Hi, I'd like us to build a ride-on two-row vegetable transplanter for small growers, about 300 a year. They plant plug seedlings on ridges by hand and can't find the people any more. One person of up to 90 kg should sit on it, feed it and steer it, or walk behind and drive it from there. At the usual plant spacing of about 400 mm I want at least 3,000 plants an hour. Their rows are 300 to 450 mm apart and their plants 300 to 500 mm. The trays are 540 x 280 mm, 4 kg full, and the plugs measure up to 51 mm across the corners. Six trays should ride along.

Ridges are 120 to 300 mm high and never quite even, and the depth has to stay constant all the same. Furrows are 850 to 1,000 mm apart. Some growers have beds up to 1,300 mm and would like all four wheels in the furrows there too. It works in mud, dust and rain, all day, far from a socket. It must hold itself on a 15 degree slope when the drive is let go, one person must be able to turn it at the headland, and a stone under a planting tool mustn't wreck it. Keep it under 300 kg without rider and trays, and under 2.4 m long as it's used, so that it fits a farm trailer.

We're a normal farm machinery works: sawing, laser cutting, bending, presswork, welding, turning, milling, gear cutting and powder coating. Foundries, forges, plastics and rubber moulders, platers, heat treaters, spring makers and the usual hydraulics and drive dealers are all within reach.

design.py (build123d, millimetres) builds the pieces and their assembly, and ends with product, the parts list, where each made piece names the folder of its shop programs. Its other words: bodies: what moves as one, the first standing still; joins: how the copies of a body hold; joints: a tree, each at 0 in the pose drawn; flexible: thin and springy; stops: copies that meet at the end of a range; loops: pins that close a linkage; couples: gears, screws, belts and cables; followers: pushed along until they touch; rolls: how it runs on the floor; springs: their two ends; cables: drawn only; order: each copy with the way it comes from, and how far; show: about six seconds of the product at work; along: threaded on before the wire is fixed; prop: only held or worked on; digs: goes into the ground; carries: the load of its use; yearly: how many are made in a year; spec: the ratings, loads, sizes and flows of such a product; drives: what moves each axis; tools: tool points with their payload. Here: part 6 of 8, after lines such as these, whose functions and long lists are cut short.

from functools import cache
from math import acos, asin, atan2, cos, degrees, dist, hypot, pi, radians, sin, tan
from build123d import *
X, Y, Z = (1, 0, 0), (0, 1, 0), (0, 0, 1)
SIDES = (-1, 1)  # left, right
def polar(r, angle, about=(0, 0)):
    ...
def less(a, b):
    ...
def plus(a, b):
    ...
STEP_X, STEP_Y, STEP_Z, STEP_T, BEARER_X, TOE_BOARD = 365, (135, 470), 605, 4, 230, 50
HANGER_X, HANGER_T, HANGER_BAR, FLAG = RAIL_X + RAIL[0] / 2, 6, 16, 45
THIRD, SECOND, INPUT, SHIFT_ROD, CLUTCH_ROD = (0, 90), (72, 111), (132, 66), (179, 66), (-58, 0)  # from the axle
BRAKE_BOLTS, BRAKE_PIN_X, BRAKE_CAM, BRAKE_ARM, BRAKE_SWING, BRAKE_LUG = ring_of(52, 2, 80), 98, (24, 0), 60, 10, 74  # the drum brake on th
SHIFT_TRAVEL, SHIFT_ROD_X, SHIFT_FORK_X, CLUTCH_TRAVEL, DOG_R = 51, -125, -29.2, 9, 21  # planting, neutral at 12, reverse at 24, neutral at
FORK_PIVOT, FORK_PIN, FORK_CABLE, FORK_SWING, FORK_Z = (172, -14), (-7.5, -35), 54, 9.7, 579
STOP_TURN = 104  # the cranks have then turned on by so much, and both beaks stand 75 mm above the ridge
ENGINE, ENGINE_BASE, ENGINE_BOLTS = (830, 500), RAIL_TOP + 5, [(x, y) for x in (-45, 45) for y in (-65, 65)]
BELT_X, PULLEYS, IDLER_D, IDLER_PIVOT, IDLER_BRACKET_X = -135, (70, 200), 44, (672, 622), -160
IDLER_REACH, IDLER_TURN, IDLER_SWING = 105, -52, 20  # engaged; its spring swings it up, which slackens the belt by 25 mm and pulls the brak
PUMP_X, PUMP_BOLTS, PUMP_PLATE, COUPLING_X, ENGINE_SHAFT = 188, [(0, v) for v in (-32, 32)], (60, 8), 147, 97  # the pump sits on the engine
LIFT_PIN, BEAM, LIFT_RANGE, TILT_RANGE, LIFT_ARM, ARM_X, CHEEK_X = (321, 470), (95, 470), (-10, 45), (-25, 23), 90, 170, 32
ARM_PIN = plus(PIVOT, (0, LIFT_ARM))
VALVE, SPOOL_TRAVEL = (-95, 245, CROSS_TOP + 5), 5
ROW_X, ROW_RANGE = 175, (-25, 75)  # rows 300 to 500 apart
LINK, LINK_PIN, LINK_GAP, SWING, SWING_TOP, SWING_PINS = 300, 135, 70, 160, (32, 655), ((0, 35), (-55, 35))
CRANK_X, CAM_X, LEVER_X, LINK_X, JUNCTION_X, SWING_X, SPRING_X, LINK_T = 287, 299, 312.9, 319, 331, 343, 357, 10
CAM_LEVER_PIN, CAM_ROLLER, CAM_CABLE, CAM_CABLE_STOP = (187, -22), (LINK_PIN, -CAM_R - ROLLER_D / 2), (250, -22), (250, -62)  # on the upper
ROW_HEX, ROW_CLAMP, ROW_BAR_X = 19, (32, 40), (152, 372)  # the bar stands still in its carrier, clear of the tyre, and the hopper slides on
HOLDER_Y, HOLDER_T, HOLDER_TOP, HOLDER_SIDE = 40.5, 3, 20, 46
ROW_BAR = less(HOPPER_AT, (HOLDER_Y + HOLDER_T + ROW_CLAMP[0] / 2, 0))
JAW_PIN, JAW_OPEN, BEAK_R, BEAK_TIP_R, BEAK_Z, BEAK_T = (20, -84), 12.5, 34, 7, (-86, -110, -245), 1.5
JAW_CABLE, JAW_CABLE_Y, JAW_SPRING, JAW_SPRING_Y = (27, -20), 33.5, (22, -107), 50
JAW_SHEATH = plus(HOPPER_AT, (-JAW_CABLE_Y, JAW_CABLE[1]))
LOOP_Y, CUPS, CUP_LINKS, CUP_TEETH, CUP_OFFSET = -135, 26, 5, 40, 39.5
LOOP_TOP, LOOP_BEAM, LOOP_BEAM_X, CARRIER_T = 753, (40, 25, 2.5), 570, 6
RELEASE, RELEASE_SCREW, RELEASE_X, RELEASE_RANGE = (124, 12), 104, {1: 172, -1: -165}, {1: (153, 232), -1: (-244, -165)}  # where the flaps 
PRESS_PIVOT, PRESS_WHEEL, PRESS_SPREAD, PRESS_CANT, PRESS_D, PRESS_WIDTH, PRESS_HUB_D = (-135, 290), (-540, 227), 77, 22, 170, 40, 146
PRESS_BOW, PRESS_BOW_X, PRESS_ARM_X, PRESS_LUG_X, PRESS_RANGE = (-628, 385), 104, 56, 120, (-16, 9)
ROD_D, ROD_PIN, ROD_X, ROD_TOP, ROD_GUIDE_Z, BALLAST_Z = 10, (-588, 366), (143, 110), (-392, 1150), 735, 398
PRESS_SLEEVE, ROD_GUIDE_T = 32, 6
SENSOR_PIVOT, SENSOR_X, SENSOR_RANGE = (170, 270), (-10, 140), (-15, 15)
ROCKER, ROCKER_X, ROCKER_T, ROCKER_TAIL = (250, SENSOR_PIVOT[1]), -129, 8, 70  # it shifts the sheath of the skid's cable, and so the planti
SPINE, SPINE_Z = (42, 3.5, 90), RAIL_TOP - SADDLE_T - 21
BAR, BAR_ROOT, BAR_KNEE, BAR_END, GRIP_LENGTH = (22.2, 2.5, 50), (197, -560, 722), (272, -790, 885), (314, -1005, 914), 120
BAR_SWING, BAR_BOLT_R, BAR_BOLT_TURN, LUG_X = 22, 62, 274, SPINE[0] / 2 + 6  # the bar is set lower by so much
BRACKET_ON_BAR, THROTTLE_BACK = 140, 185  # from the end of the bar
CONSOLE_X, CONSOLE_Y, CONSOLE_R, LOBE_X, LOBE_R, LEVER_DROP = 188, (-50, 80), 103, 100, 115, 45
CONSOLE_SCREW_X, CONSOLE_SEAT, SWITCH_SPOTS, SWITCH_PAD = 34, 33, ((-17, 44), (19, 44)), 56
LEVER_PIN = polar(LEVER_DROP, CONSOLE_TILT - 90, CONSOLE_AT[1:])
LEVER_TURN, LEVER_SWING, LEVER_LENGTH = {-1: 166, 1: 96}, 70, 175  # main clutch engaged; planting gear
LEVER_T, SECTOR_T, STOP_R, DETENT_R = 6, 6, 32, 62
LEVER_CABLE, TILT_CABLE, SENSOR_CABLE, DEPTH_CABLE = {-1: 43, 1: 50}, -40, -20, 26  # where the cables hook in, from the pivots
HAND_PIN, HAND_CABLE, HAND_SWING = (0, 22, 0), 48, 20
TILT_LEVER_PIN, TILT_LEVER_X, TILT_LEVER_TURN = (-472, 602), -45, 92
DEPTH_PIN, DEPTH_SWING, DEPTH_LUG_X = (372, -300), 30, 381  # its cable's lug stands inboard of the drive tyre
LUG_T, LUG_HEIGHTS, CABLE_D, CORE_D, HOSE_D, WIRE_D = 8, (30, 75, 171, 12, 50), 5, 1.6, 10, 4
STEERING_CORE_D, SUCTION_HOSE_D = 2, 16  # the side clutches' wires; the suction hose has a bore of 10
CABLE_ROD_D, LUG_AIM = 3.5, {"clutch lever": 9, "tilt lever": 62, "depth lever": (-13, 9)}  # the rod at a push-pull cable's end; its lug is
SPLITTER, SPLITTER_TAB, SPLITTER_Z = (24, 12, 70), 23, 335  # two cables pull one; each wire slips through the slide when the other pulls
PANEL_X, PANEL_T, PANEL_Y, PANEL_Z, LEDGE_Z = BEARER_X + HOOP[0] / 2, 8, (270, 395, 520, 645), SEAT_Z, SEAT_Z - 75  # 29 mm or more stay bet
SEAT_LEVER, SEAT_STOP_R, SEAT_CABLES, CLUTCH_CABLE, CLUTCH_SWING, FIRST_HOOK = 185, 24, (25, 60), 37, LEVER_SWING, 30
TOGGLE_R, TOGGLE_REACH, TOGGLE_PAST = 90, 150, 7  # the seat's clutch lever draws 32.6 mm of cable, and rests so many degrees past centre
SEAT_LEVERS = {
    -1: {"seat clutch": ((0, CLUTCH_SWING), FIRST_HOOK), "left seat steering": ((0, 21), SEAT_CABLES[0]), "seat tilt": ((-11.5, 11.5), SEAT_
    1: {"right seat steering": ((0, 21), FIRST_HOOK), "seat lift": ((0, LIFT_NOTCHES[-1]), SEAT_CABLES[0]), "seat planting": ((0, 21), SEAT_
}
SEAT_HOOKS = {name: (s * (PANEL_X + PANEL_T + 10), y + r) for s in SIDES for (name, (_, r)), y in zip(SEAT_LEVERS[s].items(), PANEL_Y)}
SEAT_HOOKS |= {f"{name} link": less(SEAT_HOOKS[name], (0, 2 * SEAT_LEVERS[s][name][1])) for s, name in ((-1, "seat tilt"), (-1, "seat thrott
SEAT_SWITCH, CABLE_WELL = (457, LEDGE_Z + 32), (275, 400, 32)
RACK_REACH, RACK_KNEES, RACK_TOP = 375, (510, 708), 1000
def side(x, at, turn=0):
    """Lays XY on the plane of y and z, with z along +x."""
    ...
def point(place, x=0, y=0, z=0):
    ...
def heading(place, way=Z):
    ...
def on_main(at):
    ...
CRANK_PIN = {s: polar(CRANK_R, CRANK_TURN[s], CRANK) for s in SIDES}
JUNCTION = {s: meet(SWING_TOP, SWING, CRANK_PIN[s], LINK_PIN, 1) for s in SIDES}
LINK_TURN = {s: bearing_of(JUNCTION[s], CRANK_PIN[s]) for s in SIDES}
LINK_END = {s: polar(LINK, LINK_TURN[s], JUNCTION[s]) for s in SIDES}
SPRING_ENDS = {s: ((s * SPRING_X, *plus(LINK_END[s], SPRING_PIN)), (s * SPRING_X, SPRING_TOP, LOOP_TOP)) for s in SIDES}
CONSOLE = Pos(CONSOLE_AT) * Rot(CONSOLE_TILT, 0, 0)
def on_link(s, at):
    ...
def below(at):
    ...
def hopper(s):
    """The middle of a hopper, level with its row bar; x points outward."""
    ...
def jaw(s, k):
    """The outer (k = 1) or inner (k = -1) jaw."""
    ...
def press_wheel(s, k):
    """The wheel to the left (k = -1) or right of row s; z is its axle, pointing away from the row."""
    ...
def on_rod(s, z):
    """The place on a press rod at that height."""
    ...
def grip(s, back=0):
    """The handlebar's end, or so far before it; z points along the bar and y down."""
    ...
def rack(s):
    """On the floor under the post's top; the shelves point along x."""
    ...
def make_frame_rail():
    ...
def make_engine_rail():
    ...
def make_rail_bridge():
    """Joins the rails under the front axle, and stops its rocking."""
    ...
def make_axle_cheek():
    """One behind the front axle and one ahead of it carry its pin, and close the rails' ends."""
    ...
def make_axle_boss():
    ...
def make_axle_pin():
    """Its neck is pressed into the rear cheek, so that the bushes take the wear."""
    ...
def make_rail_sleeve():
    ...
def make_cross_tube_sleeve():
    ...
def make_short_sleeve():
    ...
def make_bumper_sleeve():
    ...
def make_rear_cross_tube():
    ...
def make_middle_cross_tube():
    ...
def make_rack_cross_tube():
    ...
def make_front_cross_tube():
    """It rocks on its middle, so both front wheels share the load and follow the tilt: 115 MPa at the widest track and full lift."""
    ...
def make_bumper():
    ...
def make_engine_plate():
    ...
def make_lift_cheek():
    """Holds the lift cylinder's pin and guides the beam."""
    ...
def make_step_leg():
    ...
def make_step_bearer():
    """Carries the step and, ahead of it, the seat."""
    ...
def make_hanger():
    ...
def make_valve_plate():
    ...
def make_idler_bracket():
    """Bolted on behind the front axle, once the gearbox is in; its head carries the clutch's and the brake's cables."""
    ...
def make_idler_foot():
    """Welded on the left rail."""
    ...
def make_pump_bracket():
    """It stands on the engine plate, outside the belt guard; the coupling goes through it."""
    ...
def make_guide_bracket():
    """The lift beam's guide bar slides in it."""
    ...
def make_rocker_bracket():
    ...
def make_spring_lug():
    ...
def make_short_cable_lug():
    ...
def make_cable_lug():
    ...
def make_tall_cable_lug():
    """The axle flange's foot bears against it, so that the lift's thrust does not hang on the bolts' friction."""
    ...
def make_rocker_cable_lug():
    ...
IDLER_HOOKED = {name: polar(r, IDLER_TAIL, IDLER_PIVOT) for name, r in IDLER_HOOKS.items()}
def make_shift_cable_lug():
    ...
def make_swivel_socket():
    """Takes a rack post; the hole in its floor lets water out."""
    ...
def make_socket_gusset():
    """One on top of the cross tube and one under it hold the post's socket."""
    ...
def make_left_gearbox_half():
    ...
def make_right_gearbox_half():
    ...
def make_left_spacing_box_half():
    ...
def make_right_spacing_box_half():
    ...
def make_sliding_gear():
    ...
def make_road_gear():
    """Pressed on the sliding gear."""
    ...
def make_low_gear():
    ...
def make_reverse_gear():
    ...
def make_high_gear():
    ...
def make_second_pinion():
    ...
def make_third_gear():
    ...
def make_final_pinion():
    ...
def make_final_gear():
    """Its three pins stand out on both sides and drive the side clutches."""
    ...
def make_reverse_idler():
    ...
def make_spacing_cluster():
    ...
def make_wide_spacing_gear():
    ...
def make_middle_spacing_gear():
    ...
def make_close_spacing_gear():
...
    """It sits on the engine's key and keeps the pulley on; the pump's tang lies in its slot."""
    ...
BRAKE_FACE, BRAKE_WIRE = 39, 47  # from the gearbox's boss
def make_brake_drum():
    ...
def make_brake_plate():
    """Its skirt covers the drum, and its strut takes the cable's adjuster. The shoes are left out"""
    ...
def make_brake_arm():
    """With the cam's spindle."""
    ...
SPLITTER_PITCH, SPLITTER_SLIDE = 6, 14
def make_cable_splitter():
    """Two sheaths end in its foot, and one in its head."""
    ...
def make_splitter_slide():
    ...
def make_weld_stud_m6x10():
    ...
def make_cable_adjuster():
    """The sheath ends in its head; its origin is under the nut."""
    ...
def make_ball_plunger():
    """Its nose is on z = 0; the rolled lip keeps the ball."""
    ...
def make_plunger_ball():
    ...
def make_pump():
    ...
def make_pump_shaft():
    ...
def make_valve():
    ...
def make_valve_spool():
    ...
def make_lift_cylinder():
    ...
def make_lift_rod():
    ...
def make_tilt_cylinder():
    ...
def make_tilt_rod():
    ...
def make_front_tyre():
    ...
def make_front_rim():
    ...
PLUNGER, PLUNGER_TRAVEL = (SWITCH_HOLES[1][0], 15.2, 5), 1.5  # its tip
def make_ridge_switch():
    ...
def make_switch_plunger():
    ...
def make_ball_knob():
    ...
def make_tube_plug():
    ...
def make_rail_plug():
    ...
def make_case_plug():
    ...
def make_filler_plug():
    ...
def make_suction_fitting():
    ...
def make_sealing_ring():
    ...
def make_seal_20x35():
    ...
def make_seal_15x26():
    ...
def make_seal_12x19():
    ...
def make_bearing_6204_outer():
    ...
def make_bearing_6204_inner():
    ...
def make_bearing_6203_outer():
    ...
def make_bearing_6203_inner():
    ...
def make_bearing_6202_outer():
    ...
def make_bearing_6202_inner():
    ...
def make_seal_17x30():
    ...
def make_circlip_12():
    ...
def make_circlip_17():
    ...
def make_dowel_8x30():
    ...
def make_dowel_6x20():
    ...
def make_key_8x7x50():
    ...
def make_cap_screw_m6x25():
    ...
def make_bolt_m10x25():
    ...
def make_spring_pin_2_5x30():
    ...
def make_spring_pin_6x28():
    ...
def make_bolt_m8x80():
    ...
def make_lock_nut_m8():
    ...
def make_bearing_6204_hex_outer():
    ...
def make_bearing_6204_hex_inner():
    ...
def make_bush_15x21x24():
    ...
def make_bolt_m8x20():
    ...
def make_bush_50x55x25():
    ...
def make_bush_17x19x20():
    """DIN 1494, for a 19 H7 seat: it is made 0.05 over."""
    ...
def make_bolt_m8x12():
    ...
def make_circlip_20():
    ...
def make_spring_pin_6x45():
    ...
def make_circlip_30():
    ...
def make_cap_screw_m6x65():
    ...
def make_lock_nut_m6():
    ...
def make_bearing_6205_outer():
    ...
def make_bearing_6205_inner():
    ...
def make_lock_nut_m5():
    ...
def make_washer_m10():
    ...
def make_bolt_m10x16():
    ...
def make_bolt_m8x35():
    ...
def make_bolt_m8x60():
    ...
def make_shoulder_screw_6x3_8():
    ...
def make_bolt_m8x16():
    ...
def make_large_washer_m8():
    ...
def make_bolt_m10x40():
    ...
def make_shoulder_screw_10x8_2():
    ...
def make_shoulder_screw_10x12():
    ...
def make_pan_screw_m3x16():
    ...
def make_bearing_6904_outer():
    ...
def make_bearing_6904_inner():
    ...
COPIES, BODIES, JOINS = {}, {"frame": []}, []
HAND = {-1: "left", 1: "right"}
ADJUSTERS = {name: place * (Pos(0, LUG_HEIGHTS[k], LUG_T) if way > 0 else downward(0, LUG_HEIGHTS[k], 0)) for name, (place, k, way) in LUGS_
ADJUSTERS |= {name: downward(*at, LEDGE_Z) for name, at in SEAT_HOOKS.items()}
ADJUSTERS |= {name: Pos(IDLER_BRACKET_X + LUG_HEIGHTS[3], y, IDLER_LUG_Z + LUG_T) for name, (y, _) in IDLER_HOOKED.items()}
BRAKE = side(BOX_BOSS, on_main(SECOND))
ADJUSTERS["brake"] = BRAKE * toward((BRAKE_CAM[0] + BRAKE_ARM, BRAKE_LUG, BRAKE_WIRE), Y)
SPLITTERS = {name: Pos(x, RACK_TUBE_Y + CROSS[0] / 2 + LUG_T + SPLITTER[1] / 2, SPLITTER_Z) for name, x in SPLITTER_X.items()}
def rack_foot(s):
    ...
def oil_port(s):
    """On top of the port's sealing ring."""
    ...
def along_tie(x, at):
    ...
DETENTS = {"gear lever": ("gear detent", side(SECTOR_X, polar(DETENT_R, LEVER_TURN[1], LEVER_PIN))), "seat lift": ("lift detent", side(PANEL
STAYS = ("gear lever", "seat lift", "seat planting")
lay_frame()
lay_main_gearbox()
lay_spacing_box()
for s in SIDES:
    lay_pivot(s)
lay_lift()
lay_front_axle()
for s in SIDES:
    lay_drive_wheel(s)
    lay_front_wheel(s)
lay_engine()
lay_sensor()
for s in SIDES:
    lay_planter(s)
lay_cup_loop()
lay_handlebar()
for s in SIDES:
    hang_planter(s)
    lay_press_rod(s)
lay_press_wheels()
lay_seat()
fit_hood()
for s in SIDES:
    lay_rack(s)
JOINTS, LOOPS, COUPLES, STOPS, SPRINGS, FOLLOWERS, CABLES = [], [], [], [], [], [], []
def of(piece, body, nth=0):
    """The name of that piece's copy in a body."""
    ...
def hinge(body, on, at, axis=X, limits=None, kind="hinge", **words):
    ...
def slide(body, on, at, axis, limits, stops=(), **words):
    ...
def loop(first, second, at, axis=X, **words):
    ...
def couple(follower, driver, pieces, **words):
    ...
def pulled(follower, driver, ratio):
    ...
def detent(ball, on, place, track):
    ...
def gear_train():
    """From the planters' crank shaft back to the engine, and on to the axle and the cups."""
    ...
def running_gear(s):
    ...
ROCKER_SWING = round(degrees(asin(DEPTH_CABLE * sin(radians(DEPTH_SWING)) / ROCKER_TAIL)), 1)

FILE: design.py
def lift_linkage():
    hinge("lift cylinder", "frame", (0, *LIFT_PIN), X, (-1, 1))
    slide("lift", "lift cylinder", (0, LIFT_PIN[0] - 150, LIFT_PIN[1]), (0, -1, 0), LIFT_RANGE)
    loop("frame", "lift", (CHEEK_X + 4, *BEAM), type="slot", along=Y)
    hinge("tie", "lift", (-ARM_X, *BEAM), X, (-4, 4))
    hinge("tilt cylinder", "lift", (ARM_X, *BEAM), X, (-8, 4))
    slide("tilt rod", "tilt cylinder", point(along_tie(ARM_X, BEAM), z=180), heading(along_tie(ARM_X, BEAM)), TILT_RANGE)
    loop("tie", "left pivot", (-ARM_X, *ARM_PIN))
    loop("tilt rod", "right pivot", (ARM_X, *ARM_PIN))
    for x, body in ((-20, "lift spool"), (20, "tilt spool")):
        slide(body, "frame", plus(VALVE, (x, 15, 25)), Y, (-SPOOL_TRAVEL, SPOOL_TRAVEL))
    hinge("sensor", "frame", (0, *SENSOR_PIVOT), X, SENSOR_RANGE)
    SPRINGS.append({"copy": "Sensor spring-1", "from": ["sensor", SENSOR_SPRING_ENDS[0]], "to": ["frame", SENSOR_SPRING_ENDS[1]]})
    STOPS.extend({"joint": "sensor", "at": end, "between": ["Sensor stop-1", of("Cap screw M6x25", "frame", -1)]} for end in SENSOR_RANGE)
    slide("switch plunger", "frame", point(side(-HANGER_X, SENSOR_PIVOT), *PLUNGER), Z, (0, PLUNGER_TRAVEL))
    FOLLOWERS.append({"joint": "switch plunger", "between": ["Switch plunger-1", "Sensor finger-1"], "toward": -1})
    hinge("depth rocker", "frame", (ROCKER_X + ROCKER_T / 2, *ROCKER), X, (-ROCKER_SWING, ROCKER_SWING))
    for name, place in SPLITTERS.items():
        slide(f"{name} splitter", "frame", point(place), (0, 0, -1), (-SPOOL_TRAVEL, SPOOL_TRAVEL) if name == "lift" else (0, CLUTCH_TRAVEL))
    pulled("lift splitter", "sensor", -SPOOL_TRAVEL / SENSOR_RANGE[1])  # the rocker's turn adds to the skid's, which sets the depth by 35 mm each way
    pulled("lift spool", "lift splitter", 1)


def planter_linkage(s):
    hand, n = HAND[s], 1 + (s > 0)
    upper, lower, junction, carrier, lever_, box, inner, outer = [f"{hand} {part}" for part in ("upper link", "lower link", "junction", "carrier", "cam lever", "hopper", "inner jaw", "outer jaw")]
    x = s * (LINK_X + LINK_T / 2)
    hinge(upper, "crank", (x, *CRANK_PIN[s]))
    hinge(junction, upper, (x, *JUNCTION[s]))
    hinge(carrier, upper, (x, *LINK_END[s]))
    hinge(lower, junction, (x, *below(JUNCTION[s])))
    loop(lower, carrier, (x, *below(LINK_END[s])))
    for p, part in zip(SWING_PINS, ("front", "rear")):
        hinge(f"{hand} {part} swing arm", "frame", (s * (SWING_X + LINK_T / 2), *plus(SWING_TOP, p)))
        loop(f"{hand} {part} swing arm", junction, (s * (SWING_X + LINK_T / 2), *plus(JUNCTION[s], p)))
    pins = [[of("Spring pin 5x28", carrier, k), f"Row clamp-{n}"] for k in (0, 1)]
    slide(box, carrier, (s * (ROW_CLAMP_X + ROW_CLAMP[1] / 2), *plus(LINK_END[s], ROW_BAR)), (s, 0, 0), ROW_RANGE, pins, holds_by=[of("Bolt M6x16", box), f"Row bar-{n}"])
    hinge(lever_, upper, (s * (LEVER_X + 3), *on_link(s, CAM_LEVER_PIN)), X, (-0.5, JAW_OPEN))
    FOLLOWERS.append({"joint": lever_, "between": [f"Cam roller-{n}", f"Jaw cam-{n}"], "toward": -1})
    for k, body in ((-1, inner), (1, outer)):
        hinge(body, box, point(jaw(s, k), JAW_PIN[0], 0, JAW_PIN[1]), heading(jaw(s, k), (0, -1, 0)), (-0.5, JAW_OPEN))
    pulled(inner, lever_, 1)
    couple(outer, inner, [of("Jaw yoke", outer), of("Jaw yoke", inner)], ratio=1)
    SPRINGS.append({"copy": f"{hand.title()} balance spring-1", "from": [carrier, SPRING_ENDS[s][0]], "to": ["frame", SPRING_ENDS[s][1]]})
    ends = [point(hopper(s), k * (JAW_SPRING[0] - 2.5), -s * JAW_SPRING_Y, JAW_SPRING[1]) for k in SIDES]
    SPRINGS.append({"copy": f"Jaw spring-{n}", "from": [inner, ends[0]], "to": [outer, ends[1]]})


def press_linkage(s):
    arm, rod, guide = f"{HAND[s]} press arm", f"{HAND[s]} press rod", on_rod(s, ROD_GUIDE_Z + ROD_GUIDE_T / 2)
    hinge(arm, "frame", (s * PRESS_ARM_X, *PRESS_PIVOT), X, PRESS_RANGE, holds_by="load")
    STOPS.extend({"joint": arm, "at": end, "between": [of("Rod collar", rod, k), "Rod guide-1"]} for k, end in enumerate(PRESS_RANGE))
    hinge(rod, arm, (s * (PRESS_LUG_X + 3), *ROD_PIN), X, (-15, 15))
    loop(rod, "frame", point(guide), X, type="slot", along=tuple(Vector(0, *less(ROD_TOP, ROD_PIN)).normalized()))
    for k in SIDES:
        hinge(f"{HAND[s]} row {HAND[k]} wheel", arm, point(press_wheel(s, k)), heading(press_wheel(s, k)))

def controls():
    friction = lambda body: [f"Lever spring-{1 + STAYS.index(body)}", BODIES[body][0]]
    hinge("clutch lever", "frame", (-LOBE_X, *LEVER_PIN), (-1, 0, 0), (0, LEVER_SWING), holds_by=["Wave washer M10-1", "Clutch lever-1"])  # the washer bears its weight; the seat's lever, past centre, keeps the clutch in
    hinge("gear lever", "frame", (LOBE_X, *LEVER_PIN), X, (0, LEVER_SWING), holds_by=friction("gear lever"))
    detent("gear detent", "gear lever", DETENTS["gear lever"][1], "Gear sector-1")
    hinge("tilt lever", "frame", (TILT_LEVER_X - LEVER_T / 2, *TILT_LEVER_PIN), X, (-8, 8), holds_by=["Wave washer M10-2", "Tilt lever-1"])  # the washer bears its weight; let go, the spool's stronger spring centres it
    hinge("depth lever", "frame", (*DEPTH_PIN, LOOP_TOP - 6), Z, (-DEPTH_SWING, DEPTH_SWING), holds_by=["Depth lever spring-1", "Depth lever hub-1"])
    hinge("handlebar", "frame", (0, *BAR_ROOT[1:]), X, (0, BAR_SWING), holds_by=[of("Washer M12", "frame", -1), "Bar quadrant-2"])
    STOPS.extend({"joint": "handlebar", "at": end, "between": ["Bar quadrant-2", "Bolt M12x90-1"]} for end in (0, BAR_SWING))
    hinge("throttle", "handlebar", point(grip(1, THROTTLE_BACK), y=-30), heading(grip(1), Y), (-30, 30), holds_by=["Throttle-1", "Throttle lever-1"])
    pulled("shift rod", "gear lever", SHIFT_TRAVEL / LEVER_SWING)
    swing = {body: limits[1] for s in SIDES for body, (limits, _) in SEAT_LEVERS[s].items()}
    for s in SIDES:
        for (body, (limits, _)), y in zip(SEAT_LEVERS[s].items(), PANEL_Y):
            words = ({"holds_by": friction(body)} if body in STAYS else {}) | ({"after": {"crank": STOP_TURN}} if body == "seat planting" else {})
            hinge(body, "frame", (s * (PANEL_X + PANEL_T + LEVER_T / 2), y, PANEL_Z), X, limits, **words)
    STOPS.extend({"joint": "seat clutch", "at": end, "between": [of("Spring pin 6x12", "seat clutch"), "Left lever panel-1"]} for end in (0, CLUTCH_SWING))
    # Clutch, tilt, depth and throttle: a push-pull cable ties the walker's lever to its twin at the seat, and that one works the machine. Only one of each pair has friction
    for twin, lever_, stroke in (("seat clutch", "clutch lever", LEVER_SWING), ("seat tilt", "tilt lever", -8), ("seat depth", "depth lever", -DEPTH_SWING), ("seat throttle", "throttle", 30)):
        pulled(twin, lever_, swing[twin] / stroke)
    for work, twin, stroke in (("idler arm", "seat clutch", IDLER_SWING), ("tilt spool", "seat tilt", SPOOL_TRAVEL), ("depth rocker", "seat depth", -ROCKER_SWING)):
        pulled(work, twin, stroke / swing[twin])
    pulled("planting crank", "seat planting", FORK_SWING / swing["seat planting"])  # the lever may be pulled at any time: its cable's spring waits for the notch
    # The lift spool is sprung toward "lower", and follows whichever of skid and lift lever pulls it further. At its first notch the lever
    # leaves it to the skid; at the second it holds it in the middle, 5 mm out; at the third it raises the machine, whatever the skid does.
    detent("lift detent", "seat lift", DETENTS["seat lift"][1], "Right lever panel-1")
    for s in SIDES:
        hand, n = HAND[s], 1 + (s > 0)
        hinge(f"{hand} hand lever", "handlebar", point(grip(s, BRACKET_ON_BAR), *HAND_PIN), heading(grip(s), X), (0, HAND_SWING), holds_by="hand")
        splitter, twin = f"{hand} steering splitter", f"{hand} seat steering"
        pulled(splitter, f"{hand} hand lever", CLUTCH_TRAVEL / HAND_SWING)
        pulled(f"{hand} clutch rod", splitter, 1)
        pulled(twin, splitter, swing[twin] / CLUTCH_TRAVEL)
        release, carrier = f"{hand} release", "Right rail carrier-1" if s > 0 else "Middle carrier-1"
        screw = [of("Cap screw M5x12", release), carrier]  # the slide is set over its hopper, and the right crank arm is set to suit
        slide(release, "frame", (RELEASE_X[s] + RELEASE_SCREW, LOOP_Y + RELEASE_Y[s], LOOP_TOP + CARRIER_T), X, [x - RELEASE_X[s] for x in RELEASE_RANGE[s]], [screw, screw], holds_by=[of("Washer M5", release), carrier])
        post, body = f"{hand} rack post", f"{hand} rack"
        hinge(post, "frame", point(rack_foot(s), z=50), Z, (-66, 56) if s > 0 else (0, 120), holds_by=[of("Bolt M8x12", "frame", n - 3), f"Rack post-{n}"], **({"after": {body: -135}} if s > 0 else {}))
        hinge(body, post, point(rack(s), z=RACK_TOP - 50), Z, holds_by=[of("Bolt M8x12", body), f"Rack post-{n}"], lifts_off=True, **({"after": {post: 69}} if s < 0 else {}))


def lay_cable(d, first_way, last_way, *points, finish="black rubber"):
    """Points are (x, y, z) on the frame, or (body, (x, y, z)); between its ends it runs smoothly through them."""
    points = [p if isinstance(p[0], str) else ("frame", p) for p in points]
    legs = [(Vector(b[1]) - Vector(a[1])).normalized() for a, b in zip(points, points[1:])]
    ways = [Vector(first_way), *[a + b for a, b in zip(legs, legs[1:])], Vector(last_way)]
    CABLES.append({"d": d, "finish": finish, "through": [[body, at, tuple(way.normalized())] for (body, at), way in zip(points, ways)]})


def out_of(name):
    """Points on an adjuster's axis, from the bare wire out into the sheath."""
    return [point(ADJUSTERS[name], z=z) for z in (-12, 0, 14, 20)]


def into(name):
    return out_of(name)[::-1]


def from_seat(name):
    """From a seat lever's hole down through its adjuster."""
    x, y = SEAT_HOOKS[name]
    first = {"seat clutch": polar(CLUTCH_CABLE, -CLUTCH_SWING / 2, (PANEL_Y[0], PANEL_Z)), "right seat steering": (PANEL_Y[0] + SEAT_CABLES[0], PANEL_Z)}
    return [(name.removesuffix(" link"), (x, *first.get(name, (y, PANEL_Z)))), *out_of(name)]


def into_splitter(name, k):
    """Up through one of its two sockets, to the slide."""
    x, foot = k * SPLITTER_PITCH, -SPLITTER[2] / 2 - 8
    return [*[point(SPLITTERS[name], x, 0, z) for z in (foot - 8, foot)], (f"{name} splitter", point(SPLITTERS[name], x, 0, -SPLITTER_SLIDE / 2))]


def from_splitter(name):
    head = SPLITTER[2] / 2 + 8
    return [(f"{name} splitter", point(SPLITTERS[name], z=SPLITTER_SLIDE / 2)), *[point(SPLITTERS[name], z=z) for z in (head, head + 8)]]


def end_spring(d, start, end):
    lay_cable(d, less(end, start), less(end, start), start, end, finish="steel")


def bowden(first_way, last_way, *points, finish="black rubber", core=CORE_D):
    """A wire from end to end, and its sheath between adjusters and splitters, or from a hand lever's bracket, or to the engine."""
    heads = {point(place, z=14): heading(place) for place in ADJUSTERS.values()}
    for name in SPLITTERS:
        heads |= {from_splitter(name)[1]: Z, **{into_splitter(name, k)[1]: (0, 0, -1) for k in SIDES}}
    found = [k for k, p in enumerate(points) if p in heads]
    leaves = bool(found) and found[0] < 4
    first, last = found[0] if leaves else isinstance(points[0][0], str), found[-1] if len(found) > leaves else len(points) - 1
    lay_cable(core, first_way, last_way, *points, finish="steel")
    lay_cable(CABLE_D, heads.get(points[first], first_way), less((0, 0, 0), heads[points[last]]) if points[last] in heads else last_way, *points[first : last + 1], finish=finish)


def push_pull(first_way, last_way, *points):
    """A stranded core that bends with its sheath, and a rod from each adjuster to its lever."""
    bowden(first_way, last_way, *points)
    tips = [out_of(name)[0] for name in ADJUSTERS]
    for hook, tip in (points[:2], points[:-3:-1]):
        if tip in tips and dist(hook[1], tip) > 2 * SPOOL_TRAVEL:
            lay_cable(CABLE_ROD_D, less(tip, hook[1]), less(tip, hook[1]), hook, tip, finish="steel")


def through_step(s, x, y):
    return [(s * (CABLE_WELL[0] + x), CABLE_WELL[1] + y, STEP_Z + z) for z in (10, -6)]


def down_spine(s, lane):
    """One of the lanes beside the spine, from its slope to its front end."""
    x, o = s * 28, 6 * lane
    return [(x, -378 + 0.8 * o, 470 + 0.6 * o), (x, -312 + 0.45 * o, 389 + 0.9 * o), (x, -230, SPINE_Z + o), (x, -190, SPINE_Z + o), (x, 160, SPINE_Z + o), (x, 200, SPINE_Z + o)]


def jaw_cable(s):
    """From the cam lever, in a loop behind the tyre, and back through the carrier and the adjuster to the inner jaw."""
    upper, box, carrier, way = *[f"{HAND[s]} {part}" for part in ("upper link", "hopper", "carrier")], (0, *polar(1, LINK_TURN[s] - 90))
    (y, z), x, face = plus(LINK_END[s], JAW_SHEATH), s * (LINK_X - 5), ROW_X + HOLDER_SIDE + 6
    loop_ = [(upper, (s * 319, *on_link(s, (262, -96)))), (upper, (s * 324, *on_link(s, (292, -108)))), *[(carrier, (s * out, y + u, z + v)) for out, u, v in ((372, -45, 104), (405, -90, 62), (388, -84, 13), (365, -16, 1), (JUNCTION_X + 14, 0, 0), (JUNCTION_X - 6, 0, 0))]]
    sheath = [(upper, (x, *on_link(s, plus(CAM_CABLE_STOP, (0, -7))))), *loop_, (box, (s * (face + 14), y, z))]
    ends = (f"{HAND[s]} cam lever", (x, *on_link(s, plus(CAM_CABLE, (0, -7))))), (f"{HAND[s]} inner jaw", (s * (ROW_X - JAW_CABLE[0]), y - 1, z))
    lay_cable(CABLE_D + 3, way, (-s, 0, 0), *sheath)
    lay_cable(CORE_D, way, (-s, 0, 0), ends[0], (upper, (x, *on_link(s, plus(CAM_CABLE_STOP, (0, 8))))), *sheath, (box, (s * (face - 12), y, z)), ends[1], finish="steel")


def clutch_cables():
    """Of the toggle's 32.6 mm, 18 swing the idler in, 1.3 stretch the wire, and 13.3 draw its end spring (50 N and 12 N/mm) to 210 N."""
    down, hook = (0, 0, -1), lambda name: ("idler arm", (IDLER_BRACKET_X + 10, *IDLER_HOOKED[name]))
    toggle = ("seat clutch", (-PANEL_X - PANEL_T - LEVER_T - 10, PANEL_Y[0], PANEL_Z + TOGGLE_R - 5))
    spring = [point(ADJUSTERS["idler"], z=z) for z in (-26, -80)]
    bowden(down, down, toggle, *out_of("toggle"), (-269, 307, 627), (-265, 328, 617), (-197, 508, 677), (-173, 542, 820), (-153, 612, 847), *into("idler"), *spring, hook("idler"), finish="#8a1f24 rubber")
    end_spring(14, *spring)
    bowden(Z, down, hook("brake pull"), *out_of("brake pull"), (-140, 641, 834), (0, 628, 829), (131, 608, 774), *into("brake"), ("brake", point(BRAKE, BRAKE_CAM[0] + BRAKE_ARM, 0, BRAKE_WIRE)))
    console = ("clutch lever", (-LOBE_X - 5, *polar(LEVER_CABLE[-1], LEVER_TURN[-1], LEVER_PIN)))
    push_pull((0, 4, 1), Z, console, *out_of("clutch lever"), (-97, -444, 740), (-85, -416, 660), (-66, -390, 540), *down_spine(-1, 2), (-75, 260, 347), (-150, 290, 300), (-250, 340, 305), (-292, 376, 410), (-288, 379, 520), *through_step(-1, 4, -4)[::-1], (-281, 379, 660), (-264, 310, 694), *from_seat("seat clutch")[::-1])


def control_cables():
    """Clutch, tilt, depth and throttle are worked both ways by push-pull cables. The two cables of each side clutch, and those of skid and lift lever, meet in a splitter."""
    down, back, up_to = (0, 0, -1), (0, -1, 0), lambda name: from_seat(name)[::-1]
    for s in SIDES:
        hand, bracket, name = HAND[s], grip(s, BRACKET_ON_BAR), f"{HAND[s]} steering"
        bowden(heading(bracket, down), Z, (f"{hand} hand lever", point(bracket, 0, HAND_CABLE, -6)), *[("handlebar", point(bracket, 0, HAND_CABLE, z)) for z in (-26, -40)], ("handlebar", (s * 250, -745, 800)), (s * 195, -580, 672), (s * 85, -440, 530), *down_spine(s, -3), (s * 37, 255, 301), (s * 196, 341, 232), (s * 216, 352, 246), *into_splitter(name, -s), core=STEERING_CORE_D)
        well = [(s * 262, 300, 695), (s * 272, 385, 646)] if s > 0 else [(s * 266, 416, 680)]
        bowden(down, Z, *from_seat(f"{hand} seat steering"), *well, *through_step(s, -3, -5 * s), (s * 290, 387, 517), (s * 412, 416, 318), (s * 265, 365, 232), (s * 240, 357, 245), *into_splitter(name, s), core=STEERING_CORE_D)
        bowden(Z, (-s, 0, 0), *from_splitter(name), (s * 233, 361, 442), (s * 201, 388, 463), *into(f"{hand} clutch"), (f"{hand} clutch rod", (s * 109.2, *on_main(CLUTCH_ROD))), core=STEERING_CORE_D)
        jaw_cable(s)
    clutch_cables()
    bowden(Y, (-1, 0, 0), ("gear lever", (LOBE_X + 6, *polar(LEVER_CABLE[1], LEVER_TURN[1], LEVER_PIN))), *out_of("gear lever"), (97, -434, 750), (83, -410, 660), (58, -393, 540), *down_spine(1, 2), (85, 290, 360), (108, 400, 318), (180, 520, 312), (245, 605, 440), (228, 626, 515), *into("shift"), ("shift rod", (SHIFT_ROD_X + 227, *on_main(SHIFT_ROD))))
    to_spool = lambda name, x: [*into(name), (name, plus(VALVE, (x, 57, 25)))]
    push_pull(Y, Z, ("tilt lever", (TILT_LEVER_X - LEVER_T - 3, *polar(TILT_CABLE, TILT_LEVER_TURN, TILT_LEVER_PIN))), *out_of("tilt lever"), (-44, -385, 487), *down_spine(-1, 1)[1:], (-36, 300, 345), (-60, 410, 312), (-170, 480, 306), (-256, 510, 400), (-268, 500, 600), *up_to("seat tilt link"))
    push_pull(down, back, *from_seat("seat tilt"), (-266, 548, 600), (-250, 540, 410), (-185, 505, 316), (-110, 437, 319), (-86, 413, 365), (-84, 390, 438), (-77, 363, 453), *to_spool("tilt spool", 20))
    anchor = lambda y: ("depth rocker", (ROCKER_X - 4.9, ROCKER[0] + y, ROCKER[1] + SENSOR_CABLE))
    sheath = [anchor(7), anchor(20), (-123, 332, 233), (-99, 352, 251), *into_splitter("lift", -1)]
    lay_cable(CABLE_D, Y, Z, *sheath[:-1])
    lay_cable(CORE_D, Y, Z, ("sensor", (15 - HANGER_X, SENSOR_PIVOT[0], SENSOR_PIVOT[1] + SENSOR_CABLE)), anchor(-8), *sheath, finish="steel")
    bowden(down, Z, *from_seat("seat lift"), (263, 417, 684), *through_step(1, 3, 4), (278, 400, 509), (269, 396, 383), (188, 392, 314), (-54, 358, 233), (-76, 355, 247), *into_splitter("lift", 1))
    bowden(Z, back, *from_splitter("lift"), (-89, 357, 398), (-102, 378, 435), (-112, 368, 452), *to_spool("lift spool", -20))
    spring = [point(ADJUSTERS["planting"], z=z) for z in (-24, -50)]
    bowden(down, back, *from_seat("seat planting"), (264, 540, 640), (268, 500, 562), (272, 400, 545), (270, 250, 548), (256, 150, 564), (232, 100, 573), *into("planting"), *spring, ("planting crank", (*plus(FORK_PIVOT, (FORK_CABLE, 0)), FORK_Z - 2)))
    end_spring(12, *spring)  # it yields from 140 N, by 5 N/mm
    push_pull(Y, Z, ("depth lever", (DEPTH_PIN[0] + DEPTH_CABLE, DEPTH_PIN[1] + ROD_D / 2, LOOP_TOP - 5.5)), *out_of("depth lever"), (376, -55, 700), (378, 30, 672), (379, 120, 580), (364, 195, 550), (320, 300, 545), (305, 480, 548), (274, 570, 620), *up_to("seat depth link"))
    push_pull(down, back, *from_seat("seat depth"), (263, 691, 617), (258, 590, 420), (185, 510, 306), (40, 440, 296), (-85, 416, 320), (-113, 378, 338), *into("rocker"), ("depth rocker", (ROCKER_X + ROCKER_T + 4, ROCKER[0], ROCKER[1] + ROCKER_TAIL)))
    throttle = grip(1, THROTTLE_BACK)
    push_pull(heading(throttle, down), Z, ("throttle", point(throttle, 0, -30, -15)), ("handlebar", point(throttle, 0, -28, -34)), ("handlebar", (240, -700, 852)), (205, -580, 770), (190, -535, 715), (160, -455, 650), (72, -410, 530), *down_spine(1, 1), (50, 300, 351), (21, 431, 313), (-159, 541, 297), (-254, 596, 400), (-266, 616, 600), *up_to("seat throttle link"))
    push_pull(down, (0, 1, -1), *from_seat("seat throttle"), (-245, 664, 680), (-190, 664, 668), (-110, 668, 668), (-50, 684, 600), (-20, 700, 545), (-10, ENGINE[0] - 78, 520))


def hoses():
    port = lambda x, y: plus(VALVE, (x, y, 56))
    pump = lambda y: (-PUMP_X - 70, ENGINE[0] + y, ENGINE[1])
    down, tilt = (0, 0, -1), along_tie(ARM_X, BEAM)
    lay_cable(SUCTION_HOSE_D, down, X, point(oil_port(-1), z=17), (-60, 474, 286), (-110, 620, 262), (-210, 790, 282), (-330, 836, 400), (-304, 842, 480), pump(12))
    lay_cable(HOSE_D, (-1, 0, 0), down, pump(-12), (-307, 779, 515), (-258, 702, 541), (-211, 601, 550), (-214, 460, 545), (-200, 370, 566), (-150, 300, 572), (-119, 272, 535), port(-20, 22))
    lay_cable(HOSE_D, Z, down, port(-20, 0), (-100, 275, 562), (-68, 352, 596), (-38, 425, 705), (26, 482, 722), point(oil_port(1), z=9))
    lay_cable(HOSE_D, Z, down, port(20, 22), (-66, 268, 527), (-38, 273, 543), (-10, 279, 532.5), ("lift cylinder", (0, LIFT_PIN[0] - 40, LIFT_PIN[1] + 37)))
    lay_cable(HOSE_D, Z, down, port(20, -22), (-38, 187, 555), ("lift cylinder", (0, LIFT_PIN[0] - 167, LIFT_PIN[1] + 37)))
    lay_cable(HOSE_D, Z, heading(tilt, (-1, 0, 0)), port(20, 0), (-35, 245, 570), (50, 248, 590), (122, 252, 592), ("tilt cylinder", point(tilt, 32, 0, 182)))
    lay_cable(HOSE_D, Z, heading(tilt, (-1, 0, 0)), port(-20, -22), (-75, 170, 570), (-20, 140, 590), (115, 118, 594), ("tilt cylinder", point(tilt, 32, 0, 40)))


def wiring():
    stop, buzzer = [point(CONSOLE, *at, SWITCH_PAD - 24) for at in SWITCH_SPOTS]
    under, switch = heading(CONSOLE, (0, 0, -1)), lambda y: (5 - HANGER_X, SENSOR_PIVOT[0] + y, SENSOR_PIVOT[1] + 43)
    lay_cable(WIRE_D, under, Y, stop, (-36, -600, 752), (-62, -575, 690), (-75, -470, 550), (-52, -416, 484), *down_spine(-1, 0), (-19, 320, 347), (-25, 540, 350), (-22, 620, 410), (-20, 690, 432), (-20, ENGINE[0] - 78, 460))
    lay_cable(WIRE_D, under, (-1, 0, 0), buzzer, (38, -600, 752), (50, -575, 690), (45, -470, 570), *down_spine(1, 0), (-10, 240, 335), (-90, 200, 310), plus(switch(18), (5, 0, -5)))
    lay_cable(WIRE_D, X, Y, (24 - PANEL_X - PANEL_T, *SEAT_SWITCH), (-196, 466, 775), (-186, 474, 690), (-196, 520, 600), (-205, 545, 450), (-175, 548, 316), (-105, 560, 318), (-48, 620, 408), (-35, 690, 434), (-35, ENGINE[0] - 78, 460))
    lay_cable(WIRE_D, X, Y, plus(switch(32), (5, 0, -5)), (-95, 216, 304), (10, 330, 335), (25, 540, 350), (22, 620, 410), (10, 690, 432), (10, ENGINE[0] - 78, 460))


gear_train()
lift_linkage()
controls()
for s in SIDES:
    running_gear(s)
    planter_linkage(s)
    press_linkage(s)
control_cables()
hoses()
wiring()


# ---------------------------------------------------------------- Product


def made(folder, material, finish):
    return {"folder": folder, "material": material, "finish": finish}


def bought(name, material, finish, grams, threads=None):
    return {"bought": name, "material": material, "finish": finish, "grams": grams, **({"threads": threads} if threads else {})}


def thread(d, start, end, male=False):
    return {"male": male, "d": d, "pitch": {4: 0.7, 5: 0.8, 6: 1, 8: 1.25, 10: 1.5, 12: 1.75, 16: 2}[d], "from": start, "to": end}


def step(names, *moves, **words):
    """A step of the order: what is put, and the moves that take it from its place to the outside."""
    way = {"path": moves} if len(moves) > 1 else {"from": tuple(Vector(moves[0]).normalized()), "travel": Vector(moves[0]).length} if moves else {}
    return {"put": names.split(", "), **way, **words}


if __name__ == "__main__":
    assembly = Compound(
        children=[
            *[place * make_frame_rail() for place in COPIES["Frame rail"]],  # Frame rail
            *[place * make_pump_bracket() for place in COPIES["Pump bracket"]],  # Pump bracket
            *[place * make_axle_cheek() for place in COPIES["Axle cheek"]],  # Axle cheek
            *[place * make_rail_bridge() for place in COPIES["Rail bridge"]],  # Rail bridge
            *[place * make_engine_rail() for place in COPIES["Engine rail"]],  # Engine rail
            *[place * make_rear_cross_tube() for place in COPIES["Rear cross tube"]],  # Rear cross tube
            *[place * make_middle_cross_tube() for place in COPIES["Middle cross tube"]],  # Middle cross tube
            *[place * make_rack_cross_tube() for place in COPIES["Rack cross tube"]],  # Rack cross tube
            *[place * make_front_cross_tube() for place in COPIES["Front cross tube"]],  # Front cross tube
            *[place * make_axle_pin() for place in COPIES["Axle pin"]],  # Axle pin
            *[place * make_axle_boss() for place in COPIES["Axle boss"]],  # Axle boss
            *[place * make_bumper() for place in COPIES["Bumper"]],  # Bumper
            *[place * make_engine_plate() for place in COPIES["Engine plate"]],  # Engine plate
            *[place * make_valve_plate() for place in COPIES["Valve plate"]],  # Valve plate
            *[place * make_idler_bracket() for place in COPIES["Idler bracket"]],  # Idler bracket
            *[place * make_idler_foot() for place in COPIES["Idler foot"]],  # Idler foot
            *[place * make_short_cable_lug() for place in COPIES["Short cable lug"]],  # Short cable lug
            *[place * make_guide_bracket() for place in COPIES["Guide bracket"]],  # Guide bracket
            *[place * make_lift_cheek() for place in COPIES["Lift cheek"]],  # Lift cheek
            *[place * make_step_leg() for place in COPIES["Step leg"]],  # Step leg
            *[place * make_step_bearer() for place in COPIES["Step bearer"]],  # Step bearer
            *[place * make_short_sleeve() for place in COPIES["Short sleeve"]],  # Short sleeve
            *[place * make_bumper_sleeve() for place in COPIES["Bumper sleeve"]],  # Bumper sleeve
            *[place * make_rail_sleeve() for place in COPIES["Rail sleeve"]],  # Rail sleeve
            *[place * make_cross_tube_sleeve() for place in COPIES["Cross tube sleeve"]],  # Cross tube sleeve
            *[place * make_hanger() for place in COPIES["Hanger"]],  # Hanger
            *[place * make_swivel_socket() for place in COPIES["Swivel socket"]],  # Swivel socket
            *[place * make_socket_gusset() for place in COPIES["Socket gusset"]],  # Socket gusset
            *[place * make_tall_cable_lug() for place in COPIES["Tall cable lug"]],  # Tall cable lug
            *[place * make_cable_lug() for place in COPIES["Cable lug"]],  # Cable lug
            *[place * make_rocker_cable_lug() for place in COPIES["Rocker cable lug"]],  # Rocker cable lug
            *[place * make_rocker_bracket() for place in COPIES["Rocker bracket"]],  # Rocker bracket
            *[place * make_shift_cable_lug() for place in COPIES["Shift cable lug"]],  # Shift cable lug
            *[place * make_spring_lug() for place in COPIES["Spring lug"]],  # Spring lug
            *[place * make_tube_plug() for place in COPIES["Tube plug"]],  # Tube plug
            *[place * make_rail_plug() for place in COPIES["Rail plug"]],  # Rail plug
            *[place * make_cable_adjuster() for place in COPIES["Cable adjuster"]],  # Cable adjuster
            *[place * make_cable_splitter() for place in COPIES["Cable splitter"]],  # Cable splitter
            *[place * make_splitter_slide() for place in COPIES["Splitter slide"]],  # Splitter slide
            *[place * make_left_gearbox_half() for place in COPIES["Left gearbox half"]],  # Left gearbox half
            *[place * make_seal_20x35() for place in COPIES["Seal 20x35"]],  # Seal 20x35
            *[place * make_seal_15x26() for place in COPIES["Seal 15x26"]],  # Seal 15x26
            *[place * make_seal_12x19() for place in COPIES["Seal 12x19"]],  # Seal 12x19
            *[place * make_rod_cover() for place in COPIES["Rod cover"]],  # Rod cover
            *[place * make_bearing_6204_outer() for place in COPIES["Bearing 6204 outer"]],  # Bearing 6204 outer
            *[place * make_bearing_6204_inner() for place in COPIES["Bearing 6204 inner"]],  # Bearing 6204 inner
            *[place * make_bearing_6904_outer() for place in COPIES["Bearing 6904 outer"]],  # Bearing 6904 outer
            *[place * make_bearing_6904_inner() for place in COPIES["Bearing 6904 inner"]],  # Bearing 6904 inner
            *[place * make_bearing_6203_outer() for place in COPIES["Bearing 6203 outer"]],  # Bearing 6203 outer
            *[place * make_bearing_6203_inner() for place in COPIES["Bearing 6203 inner"]],  # Bearing 6203 inner
            *[place * make_bearing_6202_outer() for place in COPIES["Bearing 6202 outer"]],  # Bearing 6202 outer
            *[place * make_bearing_6202_inner() for place in COPIES["Bearing 6202 inner"]],  # Bearing 6202 inner
            *[place * make_idler_pin() for place in COPIES["Idler pin"]],  # Idler pin
            *[place * make_right_gearbox_half() for place in COPIES["Right gearbox half"]],  # Right gearbox half
            *[place * make_seal_17x30() for place in COPIES["Seal 17x30"]],  # Seal 17x30
            *[place * make_reverse_idler() for place in COPIES["Reverse idler"]],  # Reverse idler
            *[place * make_circlip_12() for place in COPIES["Circlip 12"]],  # Circlip 12
            *[place * make_second_shaft() for place in COPIES["Second shaft"]],  # Second shaft
            *[place * make_second_shaft_washer() for place in COPIES["Second shaft washer"]],  # Second shaft washer
            *[place * make_low_gear() for place in COPIES["Low gear"]],  # Low gear
            *[place * make_reverse_gear() for place in COPIES["Reverse gear"]],  # Reverse gear
            *[place * make_second_shaft_spacer() for place in COPIES["Second shaft spacer"]],  # Second shaft spacer
            *[place * make_high_gear() for place in COPIES["High gear"]],  # High gear
            *[place * make_second_pinion() for place in COPIES["Second pinion"]],  # Second pinion
            *[place * make_sprocket_shaft() for place in COPIES["Sprocket shaft"]],  # Sprocket shaft
            *[place * make_third_shaft_washer() for place in COPIES["Third shaft washer"]],  # Third shaft washer
            *[place * make_gear_spacer() for place in COPIES["Gear spacer"]],  # Gear spacer
            *[place * make_final_pinion() for place in COPIES["Final pinion"]],  # Final pinion
            *[place * make_third_gear() for place in COPIES["Third gear"]],  # Third gear
            *[place * make_input_shaft() for place in COPIES["Input shaft"]],  # Input shaft
            *[place * make_sliding_gear() for place in COPIES["Sliding gear"]],  # Sliding gear
            *[place * make_road_gear() for place in COPIES["Road gear"]],  # Road gear
            *[place * make_shift_fork() for place in COPIES["Shift fork"]],  # Shift fork
            *[place * make_shift_rod() for place in COPIES["Shift rod"]],  # Shift rod
            *[place * make_shift_spring() for place in COPIES["Shift spring"]],  # Shift spring
            *[place * make_half_shaft() for place in COPIES["Half shaft"]],  # Half shaft
            *[place * make_spring_seat() for place in COPIES["Spring seat"]],  # Spring seat
            *[place * make_clutch_spring() for place in COPIES["Clutch spring"]],  # Clutch spring
            *[place * make_clutch_sleeve() for place in COPIES["Clutch sleeve"]],  # Clutch sleeve
            *[place * make_clutch_fork() for place in COPIES["Clutch fork"]],  # Clutch fork
            *[place * make_clutch_rod() for place in COPIES["Clutch rod"]],  # Clutch rod
            *[place * make_final_gear() for place in COPIES["Final gear"]],  # Final gear
            *[place * make_bush_17x19x20() for place in COPIES["Bush 17x19x20"]],  # Bush 17x19x20
            *[place * make_dowel_8x30() for place in COPIES["Dowel 8x30"]],  # Dowel 8x30
            *[place * make_dowel_6x20() for place in COPIES["Dowel 6x20"]],  # Dowel 6x20
            *[place * make_cap_screw_m6x25() for place in COPIES["Cap screw M6x25"]],  # Cap screw M6x25
            *[place * make_filler_plug() for place in COPIES["Filler plug"]],  # Filler plug

            *[place * make_sealing_ring() for place in COPIES["Sealing ring"]],  # Sealing ring
            *[place * make_suction_fitting() for place in COPIES["Suction fitting"]],  # Suction fitting
            *[place * make_brake_drum() for place in COPIES["Brake drum"]],  # Brake drum
            *[place * make_brake_plate() for place in COPIES["Brake plate"]],  # Brake plate
            *[place * make_brake_arm() for place in COPIES["Brake arm"]],  # Brake arm
            *[place * make_pump() for place in COPIES["Pump"]],  # Pump
            *[place * make_pump_shaft() for place in COPIES["Pump shaft"]],  # Pump shaft
            *[place * make_pump_coupling() for place in COPIES["Pump coupling"]],  # Pump coupling
            *[place * make_axle_flange() for place in COPIES["Axle flange"]],  # Axle flange
            *[place * make_flange_rib() for place in COPIES["Flange rib"]],  # Flange rib
            *[place * make_axle_housing() for place in COPIES["Axle housing"]],  # Axle housing
            *[place * make_bolt_m10x25() for place in COPIES["Bolt M10x25"]],  # Bolt M10x25
            *[place * make_input_pulley() for place in COPIES["Input pulley"]],  # Input pulley
            *[place * make_planter_sprocket() for place in COPIES["Planter sprocket"]],  # Planter sprocket
            *[place * make_spacing_shaft() for place in COPIES["Spacing shaft"]],  # Spacing shaft
            *[place * make_clutch_sprocket() for place in COPIES["Clutch sprocket"]],  # Clutch sprocket
            *[place * make_planting_hub() for place in COPIES["Planting hub"]],  # Planting hub
            *[place * make_planting_sleeve() for place in COPIES["Planting sleeve"]],  # Planting sleeve
            *[place * make_ratchet_pin() for place in COPIES["Ratchet pin"]],  # Ratchet pin
            *[place * make_planting_spring() for place in COPIES["Planting spring"]],  # Planting spring
            *[place * make_spring_cap() for place in COPIES["Spring cap"]],  # Spring cap
            *[place * make_planting_crank() for place in COPIES["Planting crank"]],  # Planting crank
            *[place * make_stop_disc_hub() for place in COPIES["Stop disc hub"]],  # Stop disc hub
            *[place * make_stop_disc() for place in COPIES["Stop disc"]],  # Stop disc
            *[place * make_stop_arm() for place in COPIES["Stop arm"]],  # Stop arm
            *[place * make_stop_post() for place in COPIES["Stop post"]],  # Stop post
            *[place * make_planting_bracket() for place in COPIES["Planting bracket"]],  # Planting bracket
            *[place * make_circlip_17() for place in COPIES["Circlip 17"]],  # Circlip 17
            *[place * make_spring_pin_2_5x30() for place in COPIES["Spring pin 2.5x30"]],  # Spring pin 2.5x30
            *[place * make_drive_sleeve() for place in COPIES["Drive sleeve"]],  # Drive sleeve
            *[place * make_spring_pin_6x28() for place in COPIES["Spring pin 6x28"]],  # Spring pin 6x28
            *[place * make_bolt_m8x80() for place in COPIES["Bolt M8x80"]],  # Bolt M8x80
            *[place * make_lock_nut_m8() for place in COPIES["Lock nut M8"]],  # Lock nut M8
            *[place * make_left_spacing_box_half() for place in COPIES["Left spacing box half"]],  # Left spacing box half
            *[place * make_bearing_6204_hex_outer() for place in COPIES["Bearing 6204 hex outer"]],  # Bearing 6204 hex outer
            *[place * make_bearing_6204_hex_inner() for place in COPIES["Bearing 6204 hex inner"]],  # Bearing 6204 hex inner
            *[place * make_right_spacing_box_half() for place in COPIES["Right spacing box half"]],  # Right spacing box half
            *[place * make_bush_15x21x24() for place in COPIES["Bush 15x21x24"]],  # Bush 15x21x24
            *[place * make_upright_shaft() for place in COPIES["Upright shaft"]],  # Upright shaft
            *[place * make_upright_spacer() for place in COPIES["Upright spacer"]],  # Upright spacer
            *[place * make_upright_mitre_gear() for place in COPIES["Upright mitre gear"]],  # Upright mitre gear
            *[place * make_crank_shaft() for place in COPIES["Crank shaft"]],  # Crank shaft
            *[place * make_wide_spacing_gear() for place in COPIES["Wide spacing gear"]],  # Wide spacing gear
            *[place * make_close_spacing_gear() for place in COPIES["Close spacing gear"]],  # Close spacing gear
            *[place * make_middle_spacing_gear() for place in COPIES["Middle spacing gear"]],  # Middle spacing gear
            *[place * make_crank_mitre_gear() for place in COPIES["Crank mitre gear"]],  # Crank mitre gear
            *[place * make_mitre_spacer() for place in COPIES["Mitre spacer"]],  # Mitre spacer
            *[place * make_spacing_cluster() for place in COPIES["Spacing cluster"]],  # Spacing cluster
            *[place * make_spacing_fork() for place in COPIES["Spacing fork"]],  # Spacing fork
            *[place * make_spacing_rod() for place in COPIES["Spacing rod"]],  # Spacing rod
            *[place * make_ball_knob() for place in COPIES["Ball knob"]],  # Ball knob
            *[place * make_ball_plunger() for place in COPIES["Ball plunger"]],  # Ball plunger
            *[place * make_plunger_ball() for place in COPIES["Plunger ball"]],  # Plunger ball
            *[place * make_crank_flange() for place in COPIES["Crank flange"]],  # Crank flange
            *[place * make_crank_housing() for place in COPIES["Crank housing"]],  # Crank housing
            *[place * make_bolt_m8x20() for place in COPIES["Bolt M8x20"]],  # Bolt M8x20
            *[place * make_planter_chain() for place in COPIES["Planter chain"]],  # Planter chain
            *[place * make_pivot_sleeve() for place in COPIES["Pivot sleeve"]],  # Pivot sleeve
            *[place * make_pivot_end_plate() for place in COPIES["Pivot end plate"]],  # Pivot end plate
            *[place * make_outer_track_tube() for place in COPIES["Outer track tube"]],  # Outer track tube
            *[place * make_clamp_pad() for place in COPIES["Clamp pad"]],  # Clamp pad
            *[place * make_lift_arm() for place in COPIES["Lift arm"]],  # Lift arm
            *[place * make_bush_50x55x25() for place in COPIES["Bush 50x55x25"]],  # Bush 50x55x25
            *[place * make_bolt_m8x12() for place in COPIES["Bolt M8x12"]],  # Bolt M8x12
            *[place * make_lift_cylinder() for place in COPIES["Lift cylinder"]],  # Lift cylinder
            *[place * make_lift_rod() for place in COPIES["Lift rod"]],  # Lift rod
            *[place * make_cylinder_pin() for place in COPIES["Cylinder pin"]],  # Cylinder pin
            *[place * make_circlip_20() for place in COPIES["Circlip 20"]],  # Circlip 20
            *[place * make_beam_eye() for place in COPIES["Beam eye"]],  # Beam eye
            *[place * make_tie_eye() for place in COPIES["Tie eye"]],  # Tie eye
            *[place * make_tie_rod() for place in COPIES["Tie rod"]],  # Tie rod
            *[place * make_tilt_cylinder() for place in COPIES["Tilt cylinder"]],  # Tilt cylinder
            *[place * make_tilt_rod() for place in COPIES["Tilt rod"]],  # Tilt rod
            *[place * make_beam_hub() for place in COPIES["Beam hub"]],  # Beam hub
            *[place * make_guide_bar() for place in COPIES["Guide bar"]],  # Guide bar
            *[place * make_lift_beam() for place in COPIES["Lift beam"]],  # Lift beam
            *[place * make_spring_pin_6x45() for place in COPIES["Spring pin 6x45"]],  # Spring pin 6x45
            *[place * make_circlip_30() for place in COPIES["Circlip 30"]],  # Circlip 30
            *[place * make_arm_pin() for place in COPIES["Arm pin"]],  # Arm pin
            *[place * make_valve() for place in COPIES["Valve"]],  # Valve
            *[place * make_valve_spool() for place in COPIES["Valve spool"]],  # Valve spool
            *[place * make_cap_screw_m6x65() for place in COPIES["Cap screw M6x65"]],  # Cap screw M6x65
            *[place * make_lock_nut_m6() for place in COPIES["Lock nut M6"]],  # Lock nut M6
            *[place * make_case_shell() for place in COPIES["Case shell"]],  # Case shell
            *[place * make_case_boss() for place in COPIES["Case boss"]],  # Case boss
            *[place * make_case_doubler() for place in COPIES["Case doubler"]],  # Case doubler
            *[place * make_inner_track_tube() for place in COPIES["Inner track tube"]],  # Inner track tube
            *[place * make_bearing_6205_outer() for place in COPIES["Bearing 6205 outer"]],  # Bearing 6205 outer
            *[place * make_bearing_6205_inner() for place in COPIES["Bearing 6205 inner"]],  # Bearing 6205 inner
            *[place * make_case_pinion() for place in COPIES["Case pinion"]],  # Case pinion
            *[place * make_track_shaft() for place in COPIES["Track shaft"]],  # Track shaft
            *[place * make_wheel_shaft() for place in COPIES["Wheel shaft"]],  # Wheel shaft
            *[place * make_key_8x7x50() for place in COPIES["Key 8x7x50"]],  # Key 8x7x50
            *[place * make_wheel_sprocket() for place in COPIES["Wheel sprocket"]],  # Wheel sprocket
            *[place * make_case_chain() for place in COPIES["Case chain"]],  # Case chain
            *[place * make_shoulder_screw_6x3_8() for place in COPIES["Shoulder screw 6x3.8"]],  # Shoulder screw 6x3.8
            *[place * make_weld_stud_m6x10() for place in COPIES["Weld stud M6x10"]],  # Weld stud M6x10
            *[place * make_chain_tensioner() for place in COPIES["Chain tensioner"]],  # Chain tensioner
            *[place * make_lock_nut_m5() for place in COPIES["Lock nut M5"]],  # Lock nut M5
            *[place * make_case_plug() for place in COPIES["Case plug"]],  # Case plug
            *[place * make_washer_m10() for place in COPIES["Washer M10"]],  # Washer M10
            *[place * make_bolt_m10x16() for place in COPIES["Bolt M10x16"]],  # Bolt M10x16
            *[place * make_wheel_hub() for place in COPIES["Wheel hub"]],  # Wheel hub
            *[place * make_wheel_rim() for place in COPIES["Wheel rim"]],  # Wheel rim
            *[place * make_spoke() for place in COPIES["Spoke"]],  # Spoke
            *[place * make_drive_tyre() for place in COPIES["Drive tyre"]],  # Drive tyre
            *[place * make_bolt_m8x60() for place in COPIES["Bolt M8x60"]],  # Bolt M8x60
            *[place * make_bolt_m8x35() for place in COPIES["Bolt M8x35"]],  # Bolt M8x35
            *[place * make_front_track_bar() for place in COPIES["Front track bar"]],  # Front track bar
            *[place * make_leg_socket() for place in COPIES["Leg socket"]],  # Leg socket
            *[place * make_nut_plate() for place in COPIES["Nut plate"]],  # Nut plate
            *[place * make_front_leg() for place in COPIES["Front leg"]],  # Front leg
            *[place * make_stub_arm() for place in COPIES["Stub arm"]],  # Stub arm
            *[place * make_stub_axle() for place in COPIES["Stub axle"]],  # Stub axle
            *[place * make_bolt_m8x16() for place in COPIES["Bolt M8x16"]],  # Bolt M8x16
            *[place * make_front_rim() for place in COPIES["Front rim"]],  # Front rim
            *[place * make_front_tyre() for place in COPIES["Front tyre"]],  # Front tyre
            *[place * make_engine() for place in COPIES["Engine"]],  # Engine
            *[place * make_engine_covers() for place in COPIES["Engine covers"]],  # Engine covers
            *[place * make_engine_shaft() for place in COPIES["Engine shaft"]],  # Engine shaft
            *[place * make_engine_pulley() for place in COPIES["Engine pulley"]],  # Engine pulley
            *[place * make_large_washer_m8() for place in COPIES["Large washer M8"]],  # Large washer M8
            *[place * make_v_belt() for place in COPIES["V-belt"]],  # V-belt
            *[place * make_idler_arm() for place in COPIES["Idler arm"]],  # Idler arm
            *[place * make_idler_spring() for place in COPIES["Idler spring"]],  # Idler spring
            *[place * make_belt_idler_centre() for place in COPIES["Belt idler centre"]],  # Belt idler centre
            *[place * make_belt_idler() for place in COPIES["Belt idler"]],  # Belt idler
            *[place * make_bolt_m10x40() for place in COPIES["Bolt M10x40"]],  # Bolt M10x40
            *[place * make_shoulder_screw_10x8_2() for place in COPIES["Shoulder screw 10x8.2"]],  # Shoulder screw 10x8.2
            *[place * make_shoulder_screw_10x12() for place in COPIES["Shoulder screw 10x12"]],  # Shoulder screw 10x12
            *[place * make_sensor_sleeve() for place in COPIES["Sensor sleeve"]],  # Sensor sleeve
            *[place * make_skid() for place in COPIES["Skid"]],  # Skid
            *[place * make_skid_bar() for place in COPIES["Skid bar"]],  # Skid bar
            *[place * make_sensor_finger() for place in COPIES["Sensor finger"]],  # Sensor finger
            *[place * make_sensor_stop() for place in COPIES["Sensor stop"]],  # Sensor stop
            *[place * make_pivot_bar() for place in COPIES["Pivot bar"]],  # Pivot bar
            *[place * make_pivot_flag() for place in COPIES["Pivot flag"]],  # Pivot flag
            *[place * make_sensor_spring() for place in COPIES["Sensor spring"]],  # Sensor spring
            *[place * make_depth_rocker() for place in COPIES["Depth rocker"]],  # Depth rocker
            *[place * make_cable_stop() for place in COPIES["Cable stop"]],  # Cable stop
            *[place * make_ridge_switch() for place in COPIES["Ridge switch"]],  # Ridge switch
            *[place * make_switch_plunger() for place in COPIES["Switch plunger"]],  # Switch plunger
            *[place * make_pan_screw_m3x16() for place in COPIES["Pan screw M3x16"]],  # Pan screw M3x16
            *[place * make_crank_arm() for place in COPIES["Crank arm"]],  # Crank arm
